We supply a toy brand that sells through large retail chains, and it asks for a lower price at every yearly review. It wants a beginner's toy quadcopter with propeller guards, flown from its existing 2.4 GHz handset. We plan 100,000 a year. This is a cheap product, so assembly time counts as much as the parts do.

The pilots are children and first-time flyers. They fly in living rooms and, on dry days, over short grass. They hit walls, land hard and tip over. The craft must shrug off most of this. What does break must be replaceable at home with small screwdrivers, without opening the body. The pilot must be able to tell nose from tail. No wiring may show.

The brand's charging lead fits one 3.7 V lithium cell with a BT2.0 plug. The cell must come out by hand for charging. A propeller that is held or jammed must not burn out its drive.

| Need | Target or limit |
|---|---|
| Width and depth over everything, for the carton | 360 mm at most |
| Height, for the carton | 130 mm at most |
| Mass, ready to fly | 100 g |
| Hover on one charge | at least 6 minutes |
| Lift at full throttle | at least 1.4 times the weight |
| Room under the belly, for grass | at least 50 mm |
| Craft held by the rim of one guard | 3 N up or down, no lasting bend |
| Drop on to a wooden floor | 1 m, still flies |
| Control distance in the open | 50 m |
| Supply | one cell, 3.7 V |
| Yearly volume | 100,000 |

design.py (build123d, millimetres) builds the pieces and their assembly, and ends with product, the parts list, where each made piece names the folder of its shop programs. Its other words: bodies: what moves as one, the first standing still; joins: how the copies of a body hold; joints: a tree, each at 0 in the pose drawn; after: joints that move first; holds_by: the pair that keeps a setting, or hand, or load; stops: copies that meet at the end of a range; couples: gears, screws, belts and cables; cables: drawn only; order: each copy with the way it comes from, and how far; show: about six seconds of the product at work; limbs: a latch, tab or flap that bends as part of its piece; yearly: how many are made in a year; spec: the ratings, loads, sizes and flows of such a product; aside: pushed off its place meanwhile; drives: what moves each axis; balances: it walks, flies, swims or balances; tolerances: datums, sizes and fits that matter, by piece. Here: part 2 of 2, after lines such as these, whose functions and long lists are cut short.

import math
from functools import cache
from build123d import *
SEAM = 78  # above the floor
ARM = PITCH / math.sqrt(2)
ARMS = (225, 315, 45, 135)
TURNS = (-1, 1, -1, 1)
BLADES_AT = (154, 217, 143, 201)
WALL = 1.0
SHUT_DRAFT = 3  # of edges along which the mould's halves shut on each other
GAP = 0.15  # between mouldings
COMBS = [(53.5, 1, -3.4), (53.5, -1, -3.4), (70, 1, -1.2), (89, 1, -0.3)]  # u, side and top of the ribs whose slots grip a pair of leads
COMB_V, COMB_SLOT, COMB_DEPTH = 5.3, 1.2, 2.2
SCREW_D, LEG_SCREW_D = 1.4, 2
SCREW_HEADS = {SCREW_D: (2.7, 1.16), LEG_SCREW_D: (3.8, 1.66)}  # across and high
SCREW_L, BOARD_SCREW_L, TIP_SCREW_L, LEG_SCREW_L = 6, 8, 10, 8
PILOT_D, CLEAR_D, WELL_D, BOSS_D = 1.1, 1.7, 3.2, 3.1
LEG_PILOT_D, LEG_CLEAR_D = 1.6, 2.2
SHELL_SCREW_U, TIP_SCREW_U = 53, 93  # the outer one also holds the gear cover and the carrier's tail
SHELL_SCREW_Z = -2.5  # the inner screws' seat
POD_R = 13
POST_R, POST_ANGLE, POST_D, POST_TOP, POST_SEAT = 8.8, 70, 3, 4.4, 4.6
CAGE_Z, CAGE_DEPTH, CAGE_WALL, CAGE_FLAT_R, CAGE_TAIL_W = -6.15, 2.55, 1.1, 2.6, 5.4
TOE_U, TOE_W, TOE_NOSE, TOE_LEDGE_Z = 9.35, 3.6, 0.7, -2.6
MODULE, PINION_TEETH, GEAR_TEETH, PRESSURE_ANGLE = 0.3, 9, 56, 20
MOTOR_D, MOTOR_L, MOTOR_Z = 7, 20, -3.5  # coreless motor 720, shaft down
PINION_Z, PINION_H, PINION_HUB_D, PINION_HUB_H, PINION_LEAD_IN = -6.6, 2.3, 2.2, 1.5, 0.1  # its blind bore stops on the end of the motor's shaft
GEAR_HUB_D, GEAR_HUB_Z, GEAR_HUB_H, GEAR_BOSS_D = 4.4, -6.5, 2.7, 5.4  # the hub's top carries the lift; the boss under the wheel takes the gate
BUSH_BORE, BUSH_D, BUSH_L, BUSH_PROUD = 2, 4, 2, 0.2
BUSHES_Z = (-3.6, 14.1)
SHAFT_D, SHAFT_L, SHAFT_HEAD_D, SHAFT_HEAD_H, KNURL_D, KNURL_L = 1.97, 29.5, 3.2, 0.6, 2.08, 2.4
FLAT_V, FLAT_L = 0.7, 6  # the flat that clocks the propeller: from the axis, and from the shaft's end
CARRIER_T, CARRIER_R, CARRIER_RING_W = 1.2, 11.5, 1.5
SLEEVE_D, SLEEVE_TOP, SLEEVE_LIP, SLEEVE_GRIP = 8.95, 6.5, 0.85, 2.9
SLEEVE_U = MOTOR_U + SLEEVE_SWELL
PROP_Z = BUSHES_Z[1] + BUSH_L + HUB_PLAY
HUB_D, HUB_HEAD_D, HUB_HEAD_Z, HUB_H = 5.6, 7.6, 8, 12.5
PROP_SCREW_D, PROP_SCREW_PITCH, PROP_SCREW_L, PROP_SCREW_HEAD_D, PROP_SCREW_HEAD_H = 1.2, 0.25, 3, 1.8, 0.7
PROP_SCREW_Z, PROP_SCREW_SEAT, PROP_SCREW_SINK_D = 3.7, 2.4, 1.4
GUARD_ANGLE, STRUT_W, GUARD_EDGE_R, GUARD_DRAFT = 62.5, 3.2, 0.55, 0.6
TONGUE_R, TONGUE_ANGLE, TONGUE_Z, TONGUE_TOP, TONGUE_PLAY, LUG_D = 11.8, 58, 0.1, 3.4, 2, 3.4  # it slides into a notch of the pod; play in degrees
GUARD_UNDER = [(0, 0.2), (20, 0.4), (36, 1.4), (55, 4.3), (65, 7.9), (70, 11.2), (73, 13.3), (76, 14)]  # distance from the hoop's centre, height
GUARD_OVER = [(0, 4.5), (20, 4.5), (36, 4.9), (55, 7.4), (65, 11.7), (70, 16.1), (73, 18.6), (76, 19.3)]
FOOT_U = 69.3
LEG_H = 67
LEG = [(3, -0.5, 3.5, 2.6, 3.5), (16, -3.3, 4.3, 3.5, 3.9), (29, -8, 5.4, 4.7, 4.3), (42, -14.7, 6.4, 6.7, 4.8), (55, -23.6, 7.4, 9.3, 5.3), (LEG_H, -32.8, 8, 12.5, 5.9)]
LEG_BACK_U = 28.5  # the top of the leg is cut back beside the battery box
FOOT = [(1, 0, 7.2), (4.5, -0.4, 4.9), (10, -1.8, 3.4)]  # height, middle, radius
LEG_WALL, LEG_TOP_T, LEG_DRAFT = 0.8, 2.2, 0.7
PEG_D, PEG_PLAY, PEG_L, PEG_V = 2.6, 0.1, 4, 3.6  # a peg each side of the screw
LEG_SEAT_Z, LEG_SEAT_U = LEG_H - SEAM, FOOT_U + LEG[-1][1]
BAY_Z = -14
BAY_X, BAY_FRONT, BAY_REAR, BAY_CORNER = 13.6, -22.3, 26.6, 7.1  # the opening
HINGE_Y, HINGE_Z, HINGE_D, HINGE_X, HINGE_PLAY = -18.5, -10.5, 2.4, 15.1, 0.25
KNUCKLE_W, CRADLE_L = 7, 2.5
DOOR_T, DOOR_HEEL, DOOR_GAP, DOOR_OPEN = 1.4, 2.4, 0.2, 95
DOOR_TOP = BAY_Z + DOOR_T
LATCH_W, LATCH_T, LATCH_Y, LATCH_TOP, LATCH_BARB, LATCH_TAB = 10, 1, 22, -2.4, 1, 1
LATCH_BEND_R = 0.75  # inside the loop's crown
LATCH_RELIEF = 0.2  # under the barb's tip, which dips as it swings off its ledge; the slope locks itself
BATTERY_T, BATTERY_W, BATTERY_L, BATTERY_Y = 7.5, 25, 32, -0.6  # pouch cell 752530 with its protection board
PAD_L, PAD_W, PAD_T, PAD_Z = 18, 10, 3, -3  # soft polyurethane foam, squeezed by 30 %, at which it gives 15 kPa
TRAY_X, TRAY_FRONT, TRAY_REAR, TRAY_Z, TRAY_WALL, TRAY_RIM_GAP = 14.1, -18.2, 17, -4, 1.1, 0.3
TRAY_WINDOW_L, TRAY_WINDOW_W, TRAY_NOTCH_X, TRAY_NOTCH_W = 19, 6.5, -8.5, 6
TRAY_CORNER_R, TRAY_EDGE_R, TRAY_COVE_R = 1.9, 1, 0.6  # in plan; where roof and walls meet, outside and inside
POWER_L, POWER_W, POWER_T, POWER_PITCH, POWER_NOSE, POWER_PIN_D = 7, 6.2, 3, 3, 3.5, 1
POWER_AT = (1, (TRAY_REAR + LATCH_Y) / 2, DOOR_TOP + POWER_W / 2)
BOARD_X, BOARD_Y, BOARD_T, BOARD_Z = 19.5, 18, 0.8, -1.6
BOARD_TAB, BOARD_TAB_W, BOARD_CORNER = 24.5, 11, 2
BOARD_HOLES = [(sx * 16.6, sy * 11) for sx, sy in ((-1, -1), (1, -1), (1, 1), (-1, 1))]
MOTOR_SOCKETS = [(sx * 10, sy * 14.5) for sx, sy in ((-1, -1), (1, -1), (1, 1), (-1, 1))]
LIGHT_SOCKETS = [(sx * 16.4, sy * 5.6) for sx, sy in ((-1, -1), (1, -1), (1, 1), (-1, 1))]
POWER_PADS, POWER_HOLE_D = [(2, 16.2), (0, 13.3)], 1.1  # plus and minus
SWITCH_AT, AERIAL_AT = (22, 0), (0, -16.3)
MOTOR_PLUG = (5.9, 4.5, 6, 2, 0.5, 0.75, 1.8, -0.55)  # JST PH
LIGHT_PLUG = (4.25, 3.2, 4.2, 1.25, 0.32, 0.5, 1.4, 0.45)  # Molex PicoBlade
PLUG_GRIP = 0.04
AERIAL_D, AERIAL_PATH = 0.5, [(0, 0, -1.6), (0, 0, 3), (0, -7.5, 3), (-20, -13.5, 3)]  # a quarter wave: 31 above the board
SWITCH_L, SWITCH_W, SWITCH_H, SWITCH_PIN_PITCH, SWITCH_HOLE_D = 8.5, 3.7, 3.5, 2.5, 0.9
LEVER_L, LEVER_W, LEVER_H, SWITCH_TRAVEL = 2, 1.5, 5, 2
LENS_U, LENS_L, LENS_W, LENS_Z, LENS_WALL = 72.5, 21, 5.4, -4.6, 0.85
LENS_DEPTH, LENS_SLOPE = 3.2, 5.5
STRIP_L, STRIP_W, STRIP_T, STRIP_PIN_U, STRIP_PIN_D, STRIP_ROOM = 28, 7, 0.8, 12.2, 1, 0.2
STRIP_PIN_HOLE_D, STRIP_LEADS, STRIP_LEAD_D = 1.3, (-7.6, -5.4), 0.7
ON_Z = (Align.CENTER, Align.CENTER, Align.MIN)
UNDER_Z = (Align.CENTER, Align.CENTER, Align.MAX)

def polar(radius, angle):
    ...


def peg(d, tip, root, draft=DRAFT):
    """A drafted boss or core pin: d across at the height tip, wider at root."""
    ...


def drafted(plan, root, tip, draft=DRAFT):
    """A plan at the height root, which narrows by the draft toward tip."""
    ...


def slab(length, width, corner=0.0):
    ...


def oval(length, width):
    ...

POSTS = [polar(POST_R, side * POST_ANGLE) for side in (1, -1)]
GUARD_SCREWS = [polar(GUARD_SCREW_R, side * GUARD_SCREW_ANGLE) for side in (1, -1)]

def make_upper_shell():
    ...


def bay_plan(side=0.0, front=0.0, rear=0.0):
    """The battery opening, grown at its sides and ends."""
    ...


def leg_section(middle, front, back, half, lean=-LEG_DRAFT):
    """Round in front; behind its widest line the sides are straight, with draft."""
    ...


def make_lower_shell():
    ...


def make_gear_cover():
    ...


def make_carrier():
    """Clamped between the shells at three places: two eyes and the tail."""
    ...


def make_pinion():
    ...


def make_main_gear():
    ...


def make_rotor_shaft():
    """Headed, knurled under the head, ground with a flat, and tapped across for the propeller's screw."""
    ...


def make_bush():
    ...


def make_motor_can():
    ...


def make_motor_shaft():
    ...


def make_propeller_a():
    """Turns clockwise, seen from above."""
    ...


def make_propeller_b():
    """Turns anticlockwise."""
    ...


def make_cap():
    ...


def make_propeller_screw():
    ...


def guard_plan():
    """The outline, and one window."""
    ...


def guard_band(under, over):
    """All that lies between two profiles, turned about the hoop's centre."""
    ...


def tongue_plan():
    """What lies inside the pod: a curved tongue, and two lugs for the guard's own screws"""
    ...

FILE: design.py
def make_guard():
    top = GUARD_OVER[-1][1] + 1
    outline, window = guard_plan()
    with BuildPart() as windows:
        add(drafted(window, 0, top, -GUARD_DRAFT))
        mirror(about=Plane.XZ)
    with BuildPart() as guard:
        add(drafted(outline, 0, top, GUARD_DRAFT))
        add(windows.part, mode=Mode.SUBTRACT)
        add(guard_band(GUARD_UNDER, GUARD_OVER), mode=Mode.INTERSECT)
        fillet(guard.faces().filter_by(GeomType.REVOLUTION).sort_by(Axis.Z)[-1].edges(), GUARD_EDGE_R)
        Cylinder(POD_R + GAP, 2 * top, mode=Mode.SUBTRACT)
        add(drafted(tongue_plan(), TONGUE_Z, TONGUE_TOP, GUARD_DRAFT))
        with Locations(*GUARD_SCREWS):
            add(peg(PILOT_D - 0.1, TONGUE_Z, TONGUE_TOP, 0.5), mode=Mode.SUBTRACT)
    return guard.part


def leg_channel(grow=0.0):
    """The leg is cored out from its inner side"""
    with BuildPart() as channel:
        for k, (z, mid, front, rear, half) in enumerate(LEG):
            below, above = LEG[max(k - 1, 0)], LEG[min(k + 1, len(LEG) - 1)]
            slope, end = (below[1] - above[1]) / (above[0] - below[0]), (k == len(LEG) - 1) - (k == 0)
            level = {1: LEG_H - LEG_TOP_T - 0.05 + grow, -1: FOOT[0][0] + 0.5 - grow}.get(end, z)
            depth, width, mouth = front - (LEG_WALL - grow) * math.hypot(1, slope), half - LEG_WALL - 2 * rear * math.tan(math.radians(LEG_DRAFT)) + grow, rear + FOOT[1][2]
            with BuildSketch(Plane((mid + slope * (z - level), 0, level), x_dir=(1, 0, -end * 0.02), z_dir=(end * 0.02, 0, 1))):
                add(leg_section(0, depth, mouth, width, LEG_DRAFT))
        loft()
    return channel.part


def make_leg():
    middle = LEG[-1][1]
    with BuildPart() as leg:
        for z, *section in LEG:
            with BuildSketch(Plane.XY.offset(z)):
                add(leg_section(*section))
        loft()
        for z, mid, radius in FOOT:
            with BuildSketch(Plane.XY.offset(z)), Locations((mid, 0)):
                Circle(radius)
        loft()
        with BuildSketch(Plane.XZ):  # the sole is slightly crowned
            Polygon((0, 0), (FOOT[0][2], 0.2), (FOOT[0][2], FOOT[0][0]), (0, FOOT[0][0]), align=None)
        revolve(axis=Axis.Z)
        add(leg_channel(), mode=Mode.SUBTRACT)
        split(bisect_by=Plane.YZ.offset(LEG_BACK_U - FOOT_U))
        for side in (1, -1):  # draft on the top face
            split(bisect_by=Plane((middle, 0, LEG_H), z_dir=(side * math.tan(math.radians(LEG_DRAFT)), 0, 1)), keep=Keep.BOTTOM)
        with Locations((middle, PEG_V, LEG_H - 0.5), (middle, -PEG_V, LEG_H - 0.5)):
            Cylinder((PEG_D - PEG_PLAY) / 2, PEG_L + 0.5, align=ON_Z)
        chamfer(leg.edges().group_by(Axis.Z)[-1], 0.3)
        with Locations((middle, 0, LEG_H)):  # for the screw
            Hole(LEG_CLEAR_D / 2, LEG_TOP_T + 0.5)
    return leg.part


# ---------------------------------------------------------------- battery bay
LATCH_FACE = BAY_REAR - DOOR_GAP
LATCH_CROWN = LATCH_TOP - LATCH_BEND_R - LATCH_T
LATCH_INSIDE = [(LATCH_Y + LATCH_T, BAY_Z), (LATCH_Y + LATCH_T + 0.2, LATCH_CROWN), (LATCH_Y + LATCH_T + 0.2 + 2 * LATCH_BEND_R, LATCH_CROWN), (LATCH_FACE - LATCH_T, BAY_Z + WALL)]


def latch_sides():
    """What lies between the latch's two sides, which lean in above the door."""
    return drafted(slab(LATCH_W, 3 * BAY_REAR), DOOR_TOP, LATCH_TOP + 1, SHUT_DRAFT) + drafted(slab(LATCH_W, 3 * BAY_REAR), DOOR_TOP, BAY_Z - 2 * LATCH_TAB, 0)


def make_door():
    floor = BAY_Z + WALL
    with BuildPart() as door:
        with BuildSketch(Plane.XY.offset(BAY_Z)):
            add(bay_plan(-DOOR_GAP, -DOOR_GAP, -DOOR_GAP))
            with Locations((0, HINGE_Y - DOOR_HEEL)):
                Rectangle(3 * BAY_X, BAY_X, align=(Align.CENTER, Align.MAX), mode=Mode.SUBTRACT)
            with Locations((0, LATCH_Y + LATCH_T)):
                Rectangle(LATCH_W + 2 * WALL, BAY_X, align=(Align.CENTER, Align.MIN), mode=Mode.SUBTRACT)
        extrude(amount=DOOR_T)
        for side in (1, -1):  # knuckles and pins
            with Locations((side * (BAY_X - DOOR_GAP - KNUCKLE_W / 2), HINGE_Y, HINGE_Z)):
                Box(KNUCKLE_W, HINGE_D, HINGE_Z - DOOR_TOP, align=UNDER_Z)
            with Locations(Location((side * HINGE_X, HINGE_Y, HINGE_Z), (0, -side * 90, 0))):
                Cylinder(HINGE_D / 2, HINGE_X - BAY_X + DOOR_GAP + KNUCKLE_W, align=ON_Z)
        with BuildPart(mode=Mode.PRIVATE) as latch:  # a springy loop with a barb and a finger tab
            with BuildSketch(Plane.YZ):
                with BuildLine():
                    a, b, c, d = LATCH_INSIDE
                    Polyline(b, a, (LATCH_Y, BAY_Z), (b[0] - LATCH_T, b[1]))
                    ThreePointArc((b[0] - LATCH_T, b[1]), (b[0] + LATCH_BEND_R, LATCH_TOP), (c[0] + LATCH_T, c[1]))
                    Polyline((c[0] + LATCH_T, c[1]), (LATCH_FACE - 0.15, floor + 2), (BAY_REAR + LATCH_BARB, DOOR_TOP), (BAY_REAR + LATCH_BARB, floor + LATCH_RELIEF), (LATCH_FACE, floor),
                             (LATCH_FACE, BAY_Z - LATCH_TAB), (d[0], BAY_Z - LATCH_TAB), d, c)
                    ThreePointArc(b, (b[0] + LATCH_BEND_R, LATCH_TOP - LATCH_T), c)
                make_face()
            extrude(amount=LATCH_W / 2, both=True)
            add(latch_sides(), mode=Mode.INTERSECT)
        add(latch.part)
    return door.part


@cache
def tray_blank():
    length, middle, rim = TRAY_REAR - TRAY_FRONT, (TRAY_REAR + TRAY_FRONT) / 2, DOOR_TOP + TRAY_RIM_GAP
    with BuildPart() as room:
        with Locations((0, middle)):
            add(drafted(slab(2 * (TRAY_X - TRAY_WALL), length - 2 * TRAY_WALL, TRAY_CORNER_R - TRAY_WALL), rim, TRAY_Z, 0.6))
        fillet(room.edges().group_by(Axis.Z)[-1], TRAY_COVE_R)
    with BuildPart() as tray:
        with Locations((0, middle)):
            for tip in (rim, TRAY_Z + TRAY_WALL):
                add(drafted(slab(2 * TRAY_X, length, TRAY_CORNER_R), TRAY_Z, tip, 0.6))
        fillet(tray.edges().group_by(Axis.Z)[-1], TRAY_EDGE_R)
        with BuildSketch(Plane.XY.offset(TRAY_Z)):
            for x, y in BOARD_HOLES:
                with Locations((x - math.copysign(1.5, x), y)):
                    SlotCenterToCenter(3, BOSS_D + 1)
        extrude(amount=TRAY_WALL)
        with Locations(*BOARD_HOLES):  # spacers under the board
            add(peg(BOSS_D + 0.6, BOARD_Z, TRAY_Z + TRAY_WALL))
        with Locations((0, BATTERY_Y)):  # pocket for the pad
            add(drafted(slab(PAD_L + 2 * (0.3 + TRAY_WALL), PAD_W + 2 * (0.3 + TRAY_WALL), 3), TRAY_Z + TRAY_WALL, PAD_Z + TRAY_WALL))
            add(drafted(slab(PAD_L + 0.6, PAD_W + 0.6, 2), TRAY_Z, PAD_Z), mode=Mode.SUBTRACT)
        add(room.part, mode=Mode.SUBTRACT)
    return tray.part


@cache
def tray_openings():
    """Holes in the roof; and the notches for the door's hinge and the battery's leads."""
    with BuildPart() as holes:
        with BuildSketch(Plane.XY.offset(TRAY_Z)):
            with Locations((0, BATTERY_Y)), GridLocations(0, PAD_W + TRAY_WINDOW_W + 3.5, 1, 2):
                SlotOverall(TRAY_WINDOW_L, TRAY_WINDOW_W)
        extrude(amount=2 * WALL, both=True)
        with Locations(*BOARD_HOLES):
            add(peg(CLEAR_D, TRAY_Z - 0.5, BOARD_Z + 0.5, 0.5))
    with BuildPart() as notches:
        with Locations((0, HINGE_Y, HINGE_Z + HINGE_D / 2 + HINGE_PLAY)):
            add(drafted(slab(3 * TRAY_X, HINGE_D + 2 * (CRADLE_L + 2 * HINGE_PLAY)), -2 * HINGE_D, 0))
        with Locations((TRAY_NOTCH_X, TRAY_REAR)):
            add(drafted(slab(TRAY_NOTCH_W, 4 * TRAY_WALL), BAY_Z, TRAY_Z))
    return holes.part, notches.part


def make_tray():
    with BuildPart() as tray:
        add(tray_blank())
        for opening in tray_openings():
            add(opening, mode=Mode.SUBTRACT)
    return tray.part


def make_pad():
    """Foam that keeps the cell from rattling and lets it swell."""
    with BuildPart() as pad:
        with BuildSketch():
            RectangleRounded(PAD_L, PAD_W, 2)
        extrude(amount=PAD_T)
    return pad.part


def make_battery():
    with BuildPart() as cell:
        Box(BATTERY_W, BATTERY_L, BATTERY_T, align=ON_Z)
        fillet(cell.edges().filter_by(Axis.Y), 1.8)
        fillet(cell.faces().sort_by(Axis.Y)[0].edges(), 0.8)
    return cell.part


# ---------------------------------------------------------------- electrics
def pins(pitch, count=2):
    return [((k - (count - 1) / 2) * pitch, 0) for k in range(count)]


def make_flight_board():
    with BuildPart() as board:
        with BuildSketch() as plan:
            Rectangle(2 * BOARD_X, 2 * BOARD_Y)
            chamfer(plan.vertices(), BOARD_CORNER)
            Rectangle(BOARD_TAB, BOARD_TAB_W, align=(Align.MIN, Align.CENTER))
            fillet(plan.vertices(), 1)
            with Locations(*BOARD_HOLES):
                Circle(CLEAR_D / 2, mode=Mode.SUBTRACT)
            for spots, (_, _, _, pitch, _, hole, _, _) in ((MOTOR_SOCKETS, MOTOR_PLUG), (LIGHT_SOCKETS, LIGHT_PLUG)):
                with Locations(*spots), Locations(*pins(pitch)):
                    Circle(hole / 2, mode=Mode.SUBTRACT)
            with Locations(Pos(*SWITCH_AT) * Rot(0, 0, 90)), Locations(*pins(SWITCH_PIN_PITCH, 3)):
                Circle(SWITCH_HOLE_D / 2, mode=Mode.SUBTRACT)
            with Locations(*POWER_PADS):
                Circle(POWER_HOLE_D / 2, mode=Mode.SUBTRACT)
            with Locations(AERIAL_AT):
                Circle(STRIP_LEAD_D / 2, mode=Mode.SUBTRACT)
        extrude(amount=BOARD_T)
    return board.part


def make_socket(size):
    """Its pins are clipped 1 mm under the board."""
    length, width, height, pitch, pin, _, _, middle = size
    with BuildPart() as socket:
        with Locations((0, middle)):
            Box(length, width, height, align=ON_Z)
        with Locations((0, middle, height / 3)):
            Box(length - 1, width - 1, height, align=ON_Z, mode=Mode.SUBTRACT)
            with Locations((0, width / 2)):  # keyway
                Box(pitch, 2, height, align=ON_Z, mode=Mode.SUBTRACT)
        with Locations(*pins(pitch)), Locations((0, 0, -BOARD_T - 1)):
            Box(pin, pin, BOARD_T + 1 + height * 0.8, align=ON_Z)
    return socket.part


def make_plug(size):
    length, width, height, pitch, pin, _, proud, middle = size
    with BuildPart() as plug:
        with Locations((0, middle, height / 3)):
            Box(length - 1 + PLUG_GRIP, width - 1 + PLUG_GRIP, height * 2 / 3, align=ON_Z)
            chamfer(plug.edges().group_by(Axis.Z)[0], 0.2)
            with Locations((0, width / 2 - 0.5, 0.3)):  # key
                Box(pitch - 0.1, 1, height * 2 / 3 - 0.3, align=ON_Z)
        with Locations((0, 0, height / 3)), Locations(*pins(pitch)):
            Box(pin, pin, height / 2, align=ON_Z, mode=Mode.SUBTRACT)
        with Locations((0, middle, height)):
            Box(length, width - 0.6, proud, align=ON_Z)
    return plug.part


def power_housing(length, wall=0.0):
    """The section of the battery's connector, from its mating face along z; one cut corner keys it."""
    with BuildPart() as housing:
        with BuildSketch() as plan:
            Rectangle(POWER_W - 2 * wall, POWER_T - 2 * wall)
            chamfer(plan.vertices().group_by(Axis.X)[-1].sort_by(Axis.Y)[-1], 0.6)
        extrude(amount=length)
    return housing.part


def make_battery_socket():
    with BuildPart() as socket:
        add(power_housing(POWER_L))
        add(power_housing(POWER_NOSE, 0.45), mode=Mode.SUBTRACT)
        with Locations((0, 0, POWER_NOSE)), Locations(*pins(POWER_PITCH)):
            Cylinder(POWER_PIN_D / 2, POWER_NOSE - 0.5, align=UNDER_Z)
        with Locations((0, POWER_T / 2, POWER_L - 2), (0, -POWER_T / 2, POWER_L - 2)):  # finger grooves
            Box(POWER_W, 0.5, 1, mode=Mode.SUBTRACT)
    return socket.part


def make_battery_plug():
    with BuildPart() as plug:
        add(power_housing(-POWER_L))
        add(power_housing(POWER_NOSE - 0.2, 0.45 - PLUG_GRIP / 2))
        with Locations(*pins(POWER_PITCH)):
            Cylinder(POWER_PIN_D / 2, POWER_NOSE, align=ON_Z, mode=Mode.SUBTRACT)
        with Locations((0, POWER_T / 2, 2 - POWER_L), (0, -POWER_T / 2, 2 - POWER_L)):  # finger grooves
            Box(POWER_W, 0.5, 1, mode=Mode.SUBTRACT)
    return plug.part


def make_aerial():
    with BuildPart() as aerial:
        with BuildLine():
            FilletPolyline(*AERIAL_PATH, radius=2)
        with BuildSketch(Plane.XY.offset(AERIAL_PATH[0][2])):
            Circle(AERIAL_D / 2)
        sweep()
    return aerial.part


def make_switch_body():
    with BuildPart() as body:
        Box(SWITCH_L - 0.4, SWITCH_W - 0.4, SWITCH_H, align=ON_Z)  # base
        with Locations((0, 0, SWITCH_H)):
            Box(SWITCH_L, SWITCH_W, SWITCH_H - 0.8, align=UNDER_Z)  # steel frame folded round it
            Box(LEVER_L + SWITCH_TRAVEL + 0.2, LEVER_W + 0.2, 2, mode=Mode.SUBTRACT)
        with Locations(*[(x, y, -1.2) for x, y in pins(SWITCH_PIN_PITCH, 3)]):
            Box(0.6, 0.4, 4)
    return body.part


def make_switch_lever():
    with BuildPart() as lever:
        with Locations((-SWITCH_TRAVEL / 2, 0, SWITCH_H - 0.95)):
            Box(LEVER_L, LEVER_W, LEVER_H + 0.95, align=ON_Z)
    return lever.part


def lens_body(wall=0.0):
    """The part under the flange; its floor follows the arm's underside."""
    with BuildPart() as body:
        add(drafted(oval(LENS_L - 2 * wall, LENS_W - 2 * wall), LENS_WALL * bool(wall), -2 * LENS_DEPTH, 2))
        split(bisect_by=Plane((0, 0, wall - LENS_DEPTH), z_dir=(-math.sin(math.radians(LENS_SLOPE)), 0, math.cos(math.radians(LENS_SLOPE)))))
        fillet(body.faces().sort_by(Axis.Z)[0].edges(), 1.2 - wall)
    return body.part


def make_lens():
    with BuildPart() as lens:
        with BuildSketch():
            SlotOverall(STRIP_L, STRIP_W)
        extrude(amount=LENS_WALL)
        add(lens_body())
        add(lens_body(LENS_WALL), mode=Mode.SUBTRACT)
        with Locations((STRIP_PIN_U, 0, LENS_WALL), (-STRIP_PIN_U, 0, LENS_WALL)):
            Cylinder(STRIP_PIN_D / 2, STRIP_T, align=ON_Z)
        chamfer(lens.edges().group_by(Axis.Z)[-1], 0.2)
    return lens.part


def make_light_board():
    """Its parts look through the lens, so it is fitted face down."""
    with BuildPart() as board:
        with BuildSketch():
            RectangleRounded(STRIP_L, STRIP_W - 1, 1.5)
            with Locations((STRIP_PIN_U, 0), (-STRIP_PIN_U, 0)):
                Circle(STRIP_PIN_HOLE_D / 2, mode=Mode.SUBTRACT)
            with Locations(*[(u, 0) for u in STRIP_LEADS]):
                Circle(STRIP_LEAD_D / 2, mode=Mode.SUBTRACT)
        extrude(amount=STRIP_T)
    return board.part


def make_screw(length, d=SCREW_D):
    head, high = SCREW_HEADS[d]
    with BuildPart() as screw:
        with BuildSketch(Plane.XZ) as profile:
            Polygon((0, -length), (d / 10, -length), (d / 2, 0.8 * d - length), (d / 2, 0), (head / 2, 0), (head / 2, high), (0, high), align=None)
            fillet(profile.vertices().group_by(Axis.Y)[-1].sort_by(Axis.X)[-1], 0.4 * high)
        revolve(axis=Axis.Z)
        with Locations((0, 0, high)), PolarLocations(0, 2, 0, 180):
            Box(d, 0.3 * d, high, mode=Mode.SUBTRACT)
    return screw.part


# ---------------------------------------------------------------- places
MIDDLE = Pos(0, 0, SEAM)
OVER = Rot(180, 0, 0)
ON_ARMS = [MIDDLE * Rot(0, 0, angle) for angle in ARMS]
PODS = [arm * Pos(ARM, 0) for arm in ON_ARMS]
ROTORS = [Pos(pod.position) * Rot(0, 0, angle) for pod, angle in zip(PODS, BLADES_AT)]
MOTORS = [pod * Pos(SLEEVE_U, 0, MOTOR_Z) for pod in PODS]
BOARD_TOP = SEAM + BOARD_Z + BOARD_T
ON_MOTOR_SOCKETS = [Pos(x, y, BOARD_TOP) * Rot(0, 0, 180 * (x > 0)) for x, y in MOTOR_SOCKETS]
ON_LIGHT_SOCKETS = [Pos(x, y, BOARD_TOP) * Rot(0, 0, 180 * (x < 0)) for x, y in LIGHT_SOCKETS]
ON_POWER = MIDDLE * Pos(*POWER_AT) * Rot(0, -90, 0)
ON_SWITCH = MIDDLE * Pos(*SWITCH_AT, BOARD_Z) * Rot(0, 0, 90) * OVER

if __name__ == "__main__":
    carrier, guard, leg, lens, strip = make_carrier(), make_guard(), make_leg(), make_lens(), make_light_board()
    can, spindle, pinion, gear, shaft, bush = make_motor_can(), make_motor_shaft(), make_pinion(), make_main_gear(), make_rotor_shaft(), make_bush()
    propeller_a, propeller_b, cap, propeller_screw = make_propeller_a(), make_propeller_b(), make_cap(), make_propeller_screw()
    cage, screw, board_screw, tip_screw, leg_screw = make_gear_cover(), make_screw(SCREW_L), make_screw(BOARD_SCREW_L), make_screw(TIP_SCREW_L), make_screw(LEG_SCREW_L, LEG_SCREW_D)
    motor_socket, motor_plug, light_socket, light_plug = make_socket(MOTOR_PLUG), make_plug(MOTOR_PLUG), make_socket(LIGHT_PLUG), make_plug(LIGHT_PLUG)
    assembly = Compound(children=[
        MIDDLE * make_lower_shell(),  # Lower shell-1
        MIDDLE * make_upper_shell(),  # Upper shell-1
        *[pod * cage for pod in PODS],  # Gear cover
        *[pod * guard for pod in PODS],  # Guard
        *[arm * Pos(FOOT_U, 0, -SEAM) * leg for arm in ON_ARMS],  # Leg
        ROTORS[0] * Pos(0, 0, PROP_Z) * propeller_a,  # Green propeller A-1
        ROTORS[1] * Pos(0, 0, PROP_Z) * propeller_b,  # Green propeller B-1
        ROTORS[2] * Pos(0, 0, PROP_Z) * propeller_a,  # Black propeller A-1
        ROTORS[3] * Pos(0, 0, PROP_Z) * propeller_b,  # Black propeller B-1
        *[rotor * Pos(0, 0, PROP_Z + HUB_H) * cap for rotor in ROTORS],  # Propeller cap
        *[rotor * Pos(0, -PROP_SCREW_SEAT, PROP_Z + PROP_SCREW_Z) * Rot(90, 0, 0) * propeller_screw for rotor in ROTORS],  # Propeller screw
        *[rotor * Pos(0, 0, GEAR_HUB_Z) * shaft for rotor in ROTORS],  # Rotor shaft
        *[pod * Pos(0, 0, GEAR_HUB_Z) * gear for pod in PODS],  # Main gear
        *[pod * carrier for pod in PODS],  # Drive carrier
        *[pod * Pos(0, 0, z) * bush for pod in PODS for z in BUSHES_Z],  # Bush
        *[motor * can for motor in MOTORS[::2]],  # Motor
        *[motor * spindle for motor in MOTORS[::2]],  # Motor shaft
        *[motor * can for motor in MOTORS[1::2]],  # Reverse motor
        *[motor * spindle for motor in MOTORS[1::2]],  # Reverse motor shaft
        *[pod * Pos(SLEEVE_U, 0, PINION_Z) * pinion for pod in PODS],  # Pinion
        *[arm * Pos(LENS_U, 0, LENS_Z) * lens for arm in ON_ARMS],  # Lens
        *[arm * Pos(LENS_U, 0, LENS_Z + LENS_WALL + STRIP_T) * OVER * strip for arm in ON_ARMS],  # Light board
        MIDDLE * make_door(),  # Battery door-1
        MIDDLE * make_tray(),  # Battery tray-1
        MIDDLE * Pos(0, BATTERY_Y, PAD_Z - PAD_T) * make_pad(),  # Battery pad-1
        MIDDLE * Pos(0, BATTERY_Y, DOOR_TOP) * make_battery(),  # Battery-1
        MIDDLE * Pos(0, 0, BOARD_Z) * make_flight_board(),  # Flight board-1
        *[place * motor_socket for place in ON_MOTOR_SOCKETS],  # Motor socket
        *[place * motor_plug for place in ON_MOTOR_SOCKETS],  # Motor plug
        *[place * light_socket for place in ON_LIGHT_SOCKETS],  # Light socket
        *[place * light_plug for place in ON_LIGHT_SOCKETS],  # Light plug
        ON_POWER * make_battery_socket(),  # Battery socket-1
        ON_POWER * make_battery_plug(),  # Battery plug-1
        Pos(*AERIAL_AT, BOARD_TOP) * make_aerial(),  # Aerial-1
        ON_SWITCH * make_switch_body(),  # Power switch-1
        ON_SWITCH * make_switch_lever(),  # Switch lever-1
        *[arm * Pos(SHELL_SCREW_U, 0, SHELL_SCREW_Z) * OVER * screw for arm in ON_ARMS],  # Shell screw
        *[arm * Pos(TIP_SCREW_U, 0, CAGE_Z - WALL) * OVER * tip_screw for arm in ON_ARMS],  # Tip screw
        *[pod * Pos(u, v, POST_SEAT + WALL) * screw for pod in PODS for u, v in POSTS],  # Pod screw
        *[pod * Pos(u, v, TONGUE_TOP + WALL) * screw for pod in PODS for u, v in GUARD_SCREWS],  # Guard screw
        *[arm * Pos(LEG_SEAT_U, 0, LEG_SEAT_Z - LEG_TOP_T) * OVER * leg_screw for arm in ON_ARMS],  # Leg screw
        *[Pos(x, y, BOARD_TOP) * board_screw for x, y in BOARD_HOLES],  # Board screw
    ])


# ---------------------------------------------------------------- leads
LEAD_D, LEAD_BEND, BATTERY_LEAD_D, BATTERY_LEAD_BENDS = 0.6, 1.9, 1.5, (4.7, 6.3)  # 30 AWG and 22 AWG
LEAD_FORK_Z, LEAD_OVER = 1.2, 0.56  # into the carrier's fork; over the motor's end
LOOP_Y, BOARD_LOOP, CELL_LOOP = 20.5, (-17, 4), (13, 1.5)  # x and height of the inner turn in which the battery's leads are stowed


def lead(place, corners, radius=LEAD_BEND):
    """A lead that runs from corner to corner and bends round each."""
    corners = [(place * Pos(*corner)).position for corner in corners]
    ways = [(b - a).normalized() for a, b in zip(corners, corners[1:])]
    spots = [(corners[0], ways[0])]
    for corner, before, after in zip(corners[1:], ways, ways[1:]):
        reach = radius * math.tan(math.radians(before.get_angle(after)) / 2)
        spots += [(corner - before * reach, before), (corner + after * reach, after)]
    return [["airframe", list(at), list(way)] for at, way in (*spots, (corners[-1], ways[-1]))]


def from_plug(arm, socket, size, pin, side):
    """Up out of a plug and through the arm's combs on one side, side by side with its fellow. Also how far it lies from the pair's middle."""
    top, other = ((arm.inverse() * socket * Pos(*pins(size[3])[p], size[2] + size[6])).position for p in (pin, 1 - pin))
    off = math.copysign(LEAD_D / 2, top.Y - other.Y)
    combs = [(u + step, side * COMB_V + off, z - COMB_DEPTH + LEAD_D) for u, s, z in COMBS if s == side for step in (-4, 2.5)]
    return [top, top + Vector(0, 0, 2 * LEAD_BEND), *combs], off


def motor_lead(k, pin):
    """On through the carrier's fork, up the motor's side and over its rim."""
    corners, off = from_plug(ON_ARMS[k], ON_MOTOR_SOCKETS[k], MOTOR_PLUG, pin, 1)
    u, end = ARM + SLEEVE_U, MOTOR_Z + MOTOR_L
    rise = u - SLEEVE_D / 2 - LEAD_D / 2
    return lead(ON_ARMS[k], [*corners[:-1], (TIP_SCREW_U + off, *corners[-1][1:]), (rise - 2 * LEAD_BEND + off, off, LEAD_FORK_Z), (rise, off, LEAD_FORK_Z),
                             (rise + 0.2, off, end + LEAD_OVER), (u - 1.5, off, end + LEAD_OVER), (u + 0.5, 4 * off, end - 0.4)])


def light_lead(k, pin):
    corners, _ = from_plug(ON_ARMS[k], ON_LIGHT_SOCKETS[k], LIGHT_PLUG, pin, -1)
    u, pad = LENS_U + STRIP_LEADS[pin], LENS_Z + LENS_WALL + STRIP_T
    over = pad + LEAD_BEND + 0.2 + pin * 0.8
    return lead(ON_ARMS[k], [*corners, (LENS_U - STRIP_PIN_U + 2, corners[-1][1], over), (u, 0, over), (u, 0, pad)])

def battery_lead(start, way, loop, pole):
    """From start round a turn into the socket (way -1) or the plug (1). The leads are long enough to mate the two 25 outside the bay."""
    x, y, z = POWER_AT
    apart = pole * (BATTERY_LEAD_D + 0.2)
    far, top, low = loop[0] + way * apart, loop[1] + apart, z + POWER_PITCH * (0.5 - pole)
    return lead(MIDDLE, [*start(top), (far, start(top)[-1][1], top), (far, y, low), (x + way * POWER_L, y, low)], BATTERY_LEAD_BENDS[pole])


def board_lead(pole):
    x, y = POWER_PADS[pole]
    return battery_lead(lambda top: [(x, y, BOARD_Z + BOARD_T), (x, y, top), (x - 8, POWER_AT[1], top)], -1, BOARD_LOOP, pole)


def cell_lead(pole):
    x, y = TRAY_NOTCH_X + (0.5 - pole) * 2.4, BATTERY_Y + BATTERY_L / 2
    return battery_lead(lambda top: [(x, y, TRAY_Z - 3.2), (x + 1.5, LOOP_Y, BOARD_Z), (x + 9, LOOP_Y, top)], 1, CELL_LOOP, pole)


# ---------------------------------------------------------------- product
BLACK, GREEN = "#202023 plastic", "#62d414 plastic"
FOUR = (1, 2, 3, 4)
PROPELLERS = ("Green propeller A-1", "Green propeller B-1", "Black propeller A-1", "Black propeller B-1")
# The hand is seen from the shaft's end, and told by the leads, which stand under "cables"; like hands share a diagonal.
MOTOR = "coreless motor 720, clockwise (red and blue leads 115), can 7 x 20, shaft 1 x 4, 3.7 V, 1.4 A, 48000 rpm"
REVERSE_MOTOR = "coreless motor 720, anticlockwise (white and black leads 115), can 7 x 20, shaft 1 x 4, 3.7 V, 1.4 A, 48000 rpm"
CANS = ("Motor-1", "Reverse motor-1", "Motor-2", "Reverse motor-2")
SPINDLES = ("Motor shaft-1", "Reverse motor shaft-1", "Motor shaft-2", "Reverse motor shaft-2")
SWITCH = "slide switch SPDT, 8.5 x 3.7, 2 mm travel, lever 5"
UP, DOWN = [0, 0, 1], [0, 0, -1]
LATCH_OPEN = 10


def copies(name, count=4):
    return [f"{name}-{k + 1}" for k in range(count)]


def put(names, way, travel):
    return {"put": names, "from": way, "travel": travel}


product = {
    "name": "Toy quadcopter",
    "yearly": 100000,
    "pieces": {
        "Lower shell": {"folder": "lower_shell", "material": "ABS", "finish": BLACK},
        "Upper shell": {"folder": "upper_shell", "material": "ABS", "finish": BLACK},
        "Gear cover": {"folder": "gear_cover", "material": "ABS", "finish": BLACK},
        "Guard": {"folder": "guard", "material": "PP", "finish": GREEN},
        "Leg": {"folder": "leg", "material": "PP", "finish": GREEN},
        "Green propeller A": {"folder": "propeller_a", "material": "PP", "finish": GREEN},
        "Green propeller B": {"folder": "propeller_b", "material": "PP", "finish": GREEN},
        "Black propeller A": {"folder": "propeller_a", "material": "PP", "finish": BLACK},
        "Black propeller B": {"folder": "propeller_b", "material": "PP", "finish": BLACK},
        "Propeller cap": {"folder": "cap", "material": "PP", "finish": GREEN},
        "Rotor shaft": {"folder": "rotor_shaft", "material": "stainless steel 304", "finish": "stainless steel",
                        "threads": [{"male": False, "d": PROP_SCREW_D, "pitch": PROP_SCREW_PITCH, "from": [0, -FLAT_V, PROP_Z + PROP_SCREW_Z - GEAR_HUB_Z], "to": [0, SHAFT_D / 2, PROP_Z + PROP_SCREW_Z - GEAR_HUB_Z]}]},
        "Main gear": {"folder": "main_gear", "material": "acetal (POM)", "finish": "white plastic"},
        "Pinion": {"folder": "pinion", "material": "PA6", "finish": "white plastic"},
        "Drive carrier": {"folder": "carrier", "material": "acetal (POM)", "finish": BLACK},
        "Lens": {"folder": "lens", "material": "PS", "finish": "clear"},
        "Battery door": {"folder": "door", "material": "ABS", "finish": BLACK},
        "Battery tray": {"folder": "tray", "material": "ABS", "finish": BLACK},
        "Battery pad": {"folder": "pad", "material": "foam", "finish": "black foam"},
        "Flight board": {"folder": "flight_board", "material": "FR4", "finish": "green plastic"},
        "Light board": {"folder": "light_board", "material": "FR4", "finish": "white plastic"},
        "Motor": {"bought": MOTOR, "material": "steel, nickel plated", "finish": "nickel", "grams": 3.31},
        "Motor shaft": {"bought": MOTOR, "material": "stainless steel", "finish": "steel", "grams": 0.18},
        "Reverse motor": {"bought": REVERSE_MOTOR, "material": "steel, nickel plated", "finish": "nickel", "grams": 3.31},
        "Reverse motor shaft": {"bought": REVERSE_MOTOR, "material": "stainless steel", "finish": "steel", "grams": 0.18},
        "Bush": {"bought": "sintered bronze bush 2 x 4 x 2, oil-soaked", "material": "sintered bronze SINT-A50", "finish": "bronze", "grams": 0.12},
        "Battery": {"bought": "lithium polymer pouch cell 752530, 3.7 V, 400 mAh, 30C, with 22 AWG leads 50 long and a protection board that cuts off at 10 A", "material": "foil pouch, lithium polymer", "finish": "silver foil", "grams": 11},
        "Battery socket": {"bought": "BT2.0 socket, 2 poles, keyed, 9 A (15 A peak), on 22 AWG leads 50 long", "material": "PA66 and brass", "finish": "white plastic", "grams": 0.35},
        "Battery plug": {"bought": "BT2.0 plug, 2 poles, keyed, 9 A (15 A peak)", "material": "PA66 and brass", "finish": "white plastic", "grams": 0.35},
        "Motor socket": {"bought": "JST PH header B2B-PH-K, 2 poles, 2 A", "material": "PA66 and brass", "finish": "white plastic", "grams": 0.12},
        "Motor plug": {"bought": "JST PH plug PHR-2, 2 poles, 2 A", "material": "PA66 and brass", "finish": "white plastic", "grams": 0.1},
        "Light socket": {"bought": "Molex PicoBlade header 53047-0210, 2 poles, 1 A", "material": "PA66 and brass", "finish": "white plastic", "grams": 0.06},
        "Light plug": {"bought": "Molex PicoBlade plug 51021-0200, 2 poles, 1 A", "material": "PA66 and brass", "finish": "white plastic", "grams": 0.04},
        "Aerial": {"bought": "quarter-wave wire aerial for 2.4 GHz, tinned copper 0.5", "material": "copper", "finish": "tin", "grams": 0.06},
        "Power switch": {"bought": SWITCH, "material": "zinc steel", "finish": "zinc steel", "grams": 0.24},
        "Switch lever": {"bought": SWITCH, "material": "pom", "finish": "black plastic", "grams": 0.04},
        "Propeller screw": {"bought": "spectacle screw M1.2 x 3, head 1.8, slotted, stainless, with a nylon locking patch", "material": "stainless steel 304", "finish": "stainless steel", "grams": 0.03,
                            "threads": [{"male": True, "d": PROP_SCREW_D, "pitch": PROP_SCREW_PITCH, "from": [0, 0, 0], "to": [0, 0, -PROP_SCREW_L]}]},
        "Shell screw": {"bought": f"TAPPING {SCREW_D}x{SCREW_L}"},
        "Tip screw": {"bought": f"TAPPING {SCREW_D}x{TIP_SCREW_L}"},
        "Pod screw": {"bought": f"TAPPING {SCREW_D}x{SCREW_L}"},
        "Guard screw": {"bought": f"TAPPING {SCREW_D}x{SCREW_L}"},
        "Leg screw": {"bought": f"TAPPING {LEG_SCREW_D}x{LEG_SCREW_L}"},
        "Board screw": {"bought": f"TAPPING {SCREW_D}x{BOARD_SCREW_L}"},
    },
    "bodies": {
        "airframe": ["Lower shell-1"],
        **{f"rotor {k}": [PROPELLERS[k - 1], f"Propeller cap-{k}", f"Propeller screw-{k}", f"Rotor shaft-{k}", f"Main gear-{k}"] for k in FOUR},
        **{f"motor {k}": [SPINDLES[k - 1], f"Pinion-{k}"] for k in FOUR},
        "door": ["Battery door-1"],
        "switch": ["Switch lever-1"],
    },
    "joins": [
        *[[f"Bush-{2 * k - j}", f"Drive carrier-{k}", "press"] for k in FOUR for j in (0, 1)],
        *[[CANS[k - 1], f"Drive carrier-{k}", "press"] for k in FOUR],
        *[[f"Pinion-{k}", SPINDLES[k - 1], "press"] for k in FOUR],
        *[[f"Main gear-{k}", f"Rotor shaft-{k}", "press"] for k in FOUR],
        *[[f"Propeller cap-{k}", PROPELLERS[k - 1], "press"] for k in FOUR],
        *[[part, "Flight board-1", "solder"] for part in (*copies("Motor socket"), *copies("Light socket"), "Power switch-1", "Aerial-1")],
        *[[f"{kind} plug-{k}", f"{kind} socket-{k}", "press"] for kind in ("Motor", "Light") for k in FOUR],  # sprung contacts and a friction lock
        ["Battery plug-1", "Battery socket-1", "press"],  # sprung contacts; it is pulled for each charge
        ["Battery pad-1", "Battery tray-1", "glue"],  # self-adhesive
    ],
    # The press seats of the drive, and the distance between motor and shaft, are held closer than the rest of the mouldings
    "tolerances": {
        "Drive carrier": {"datums": [[0, CARRIER_R - CARRIER_RING_W / 2, 0], [0, 0, BUSHES_Z[0] + BUSH_L / 2]],
                          "features": [{"at": [SLEEVE_U, 0, MOTOR_Z + SLEEVE_GRIP / 2], "size": "JS11", "position": 0.11},
                                       *[{"at": [0, 0, z + BUSH_L / 2], "size": "JS11"} for z in BUSHES_Z]]},
        "Pinion": {"features": [{"at": [0, 0, PINION_H / 2], "size": [-0.04, 0.02]}]},
        "Main gear": {"features": [{"at": [0, 0, GEAR_HUB_H / 2], "size": [-0.05, 0.02]}]},
    },
    "joints": [
        *[{"name": f"rotor {k}", "type": "hinge", "on": "airframe", "moves": f"rotor {k}", "at": list(PODS[k - 1].position), "axis": [0, 0, TURNS[k - 1]]} for k in FOUR],
        *[{"name": f"motor {k}", "type": "hinge", "on": "airframe", "moves": f"motor {k}", "at": list(MOTORS[k - 1].position), "axis": [0, 0, TURNS[k - 1]]} for k in FOUR],
        {"name": "door", "type": "hinge", "on": "airframe", "moves": "door", "at": [0, HINGE_Y, SEAM + HINGE_Z], "axis": [-1, 0, 0], "range": [0, DOOR_OPEN],
         "after": {"latch": LATCH_OPEN}, "holds_by": ["latch", "Lower shell-1"]},
        {"name": "switch", "type": "slide", "on": "airframe", "moves": "switch", "at": list(ON_SWITCH.position), "axis": [0, 1, 0], "range": [0, SWITCH_TRAVEL],
         "holds_by": ["Switch lever-1", "Power switch-1"]},
    ],
    "limbs": [{"name": "latch", "of": "Battery door-1", "box": [[-LATCH_W / 2 - 0.2, LATCH_Y + LATCH_T + 0.7, BAY_Z - 2 * LATCH_TAB], [LATCH_W / 2 + 0.2, BAY_REAR + LATCH_BARB + 0.2, LATCH_CROWN]],
               "at": [0, LATCH_INSIDE[2][0] + LATCH_T / 2, SEAM + LATCH_CROWN], "axis": [-1, 0, 0], "range": [0, LATCH_OPEN]}],
    # Shut, the door lies on its latch and stands 0.3 off the tray's rim, which stops it when it is pushed
    "stops": [{"joint": "door", "at": 0, "between": ["Battery door-1", "Battery tray-1"]}, {"joint": "door", "at": DOOR_OPEN, "between": ["Battery door-1", "Lower shell-1"]}],
    "couples": [{"follows": f"motor {k}", "drive": f"rotor {k}", "ratio": -GEAR_TEETH / PINION_TEETH, "between": [f"Pinion-{k}", f"Main gear-{k}"]} for k in FOUR],
    # The motor gives 0.73 mN m an ampere above 0.09 A; through 56 : 9 at 85 % that is 3.5 mN m at 1 A, and 5 mN m and 5,500 rpm at its 1.4 A.
    "drives": [{"joint": f"rotor {k}", "by": [CANS[k - 1], SPINDLES[k - 1]], "rated": 0.0035, "peak": 0.005, "speed": 5500 * 6} for k in FOUR],
    "balances": True,
    # VBAT, 3.7 V: the cell, through its protection board (10 A), plug (9 A) and 22 AWG leads; 3 A in hover, 5.7 A at full throttle, 8.2 A at most.
    # VSW, 3.7 V, 40 mA: VBAT behind the slide switch; off, pull-downs on the gates cut all motors and lights.
    # +3V0, 40 mA: regulator U4 on VSW, for controller U1, gyro U2 and receiver U3 with its wire aerial.
    # Motors 1 to 4, 1.4 A each (1.65 A on a fresh cell): VBAT, low-side transistors Q1 to Q4 with diodes D1 to D4, sockets J1 to J4 (2 A), two 30 AWG leads each.
    # A winding has 0.77 ohm, and standing it would draw 4.8 A. U1 reads each motor's current at its shunt, R11 to R14, in every pulse, and shortens the pulses
    # to hold it to 2 A rms, at a start too. A motor that stays at this limit for 0.1 s once it has run up is blocked: all four stop until the throttle is closed.
    # Light boards 1 to 4, 25 mA each: VBAT, transistor Q5, sockets J5 to J8, two leads each. There are no brakes, encoders or stop button.
    "cables": [
        *[{"d": LEAD_D, "finish": f"{colour} plastic", "through": motor_lead(k, pin)} for k in range(4) for pin, colour in enumerate(("red", "blue") if TURNS[k] < 0 else ("white", "black"))],
        *[{"d": LEAD_D, "finish": f"{colour} plastic", "through": light_lead(k, pin)} for k in range(4) for pin, colour in enumerate(("red", "black"))],
        *[{"d": BATTERY_LEAD_D, "finish": f"{colour} plastic", "through": run(pole)} for run in (board_lead, cell_lead) for pole, colour in enumerate(("red", "black"))],
    ],
    "order": [
        # Upright: all that is laid in from above, until the pod screws have shut it in
        {"put": ["Lower shell-1"]},
        put(copies("Lens"), UP, 15),
        put(copies("Light board"), UP, 15),
        put(["Battery door-1"], UP, 25),
        {"group": "tray", "steps": [{"put": ["Battery tray-1"]}, put(["Battery pad-1"], DOWN, 12)]},
        put(["@tray"], UP, 25),
        {"group": "electronics", "steps": [
            {"put": ["Flight board-1"]}, put(copies("Motor socket") + copies("Light socket"), UP, 10), put(["Aerial-1"], UP, 10),
            put(["Power switch-1", "Switch lever-1"], DOWN, 10)]},
        put(["@electronics"], UP, 25),
        put(copies("Board screw"), UP, 15),
        *[step for k in FOUR for step in (
            {"group": f"motor {k}", "steps": [{"put": [CANS[k - 1], SPINDLES[k - 1]]}, put([f"Pinion-{k}"], DOWN, 8)]},
            {"group": f"drive {k}", "steps": [{"put": [f"Drive carrier-{k}"]}, put([f"Bush-{2 * k - 1}"], DOWN, 8), put([f"Bush-{2 * k}"], UP, 8), put([f"@motor {k}"], UP, 28)]},
            put([f"@drive {k}"], UP, 20))],
        put(copies("Motor plug") + copies("Light plug"), UP, 12),
        put(["Upper shell-1"], UP, 30),
        put(copies("Pod screw", 8), UP, 20),
        # On its back: each shaft lies on its lower bush until its cover is screwed down
        put(copies("Shell screw"), DOWN, 20),
        *[step for k in FOUR for step in (
            {"group": f"shaft {k}", "steps": [{"put": [f"Rotor shaft-{k}"]}, put([f"Main gear-{k}"], UP, 35)]},
            put([f"@shaft {k}"], DOWN, 35),
            {"put": [f"Gear cover-{k}"], "path": [[*polar(-TOE_NOSE, ARMS[k - 1]), 0], [0, 0, -12]]},
            put([f"Tip screw-{k}"], DOWN, 20))],
        put(copies("Leg"), DOWN, 12),
        put(copies("Leg screw"), DOWN, 15),
        # Upright again
        *[put([f"Guard-{k}"], [*polar(1, ARMS[k - 1]), 0], 12) for k in FOUR],
        put(copies("Guard screw", 8), UP, 20),
        put(list(PROPELLERS), UP, 15),
        *[put([f"Propeller screw-{k}"], [*polar(1, BLADES_AT[k - 1] - 90), 0], 6) for k in FOUR],
        put(copies("Propeller cap"), UP, 8),
        {"group": "connector", "steps": [{"put": ["Battery socket-1"]}, put(["Battery plug-1"], [1, 0, 0], 6)]},
        *[{**put([name], DOWN, 15), "aside": {"Battery door-1": [0, 0, -35], "latch": [0, 0, -35]}} for name in ("@connector", "Battery-1")],
    ],
    "show": [
        {"move": {"switch": SWITCH_TRAVEL}, "seconds": 0.5},
        {"light": True, "seconds": 0.5},
        {"move": {f"rotor {k}": 360 for k in FOUR}, "seconds": 1.5},
        {"move": {f"rotor {k}": 2520 for k in FOUR}, "seconds": 3.5, "steady": True},
    ],
    "spec": {"size": [325, 325, None], "grams": 100, "volts": 3.7},
}
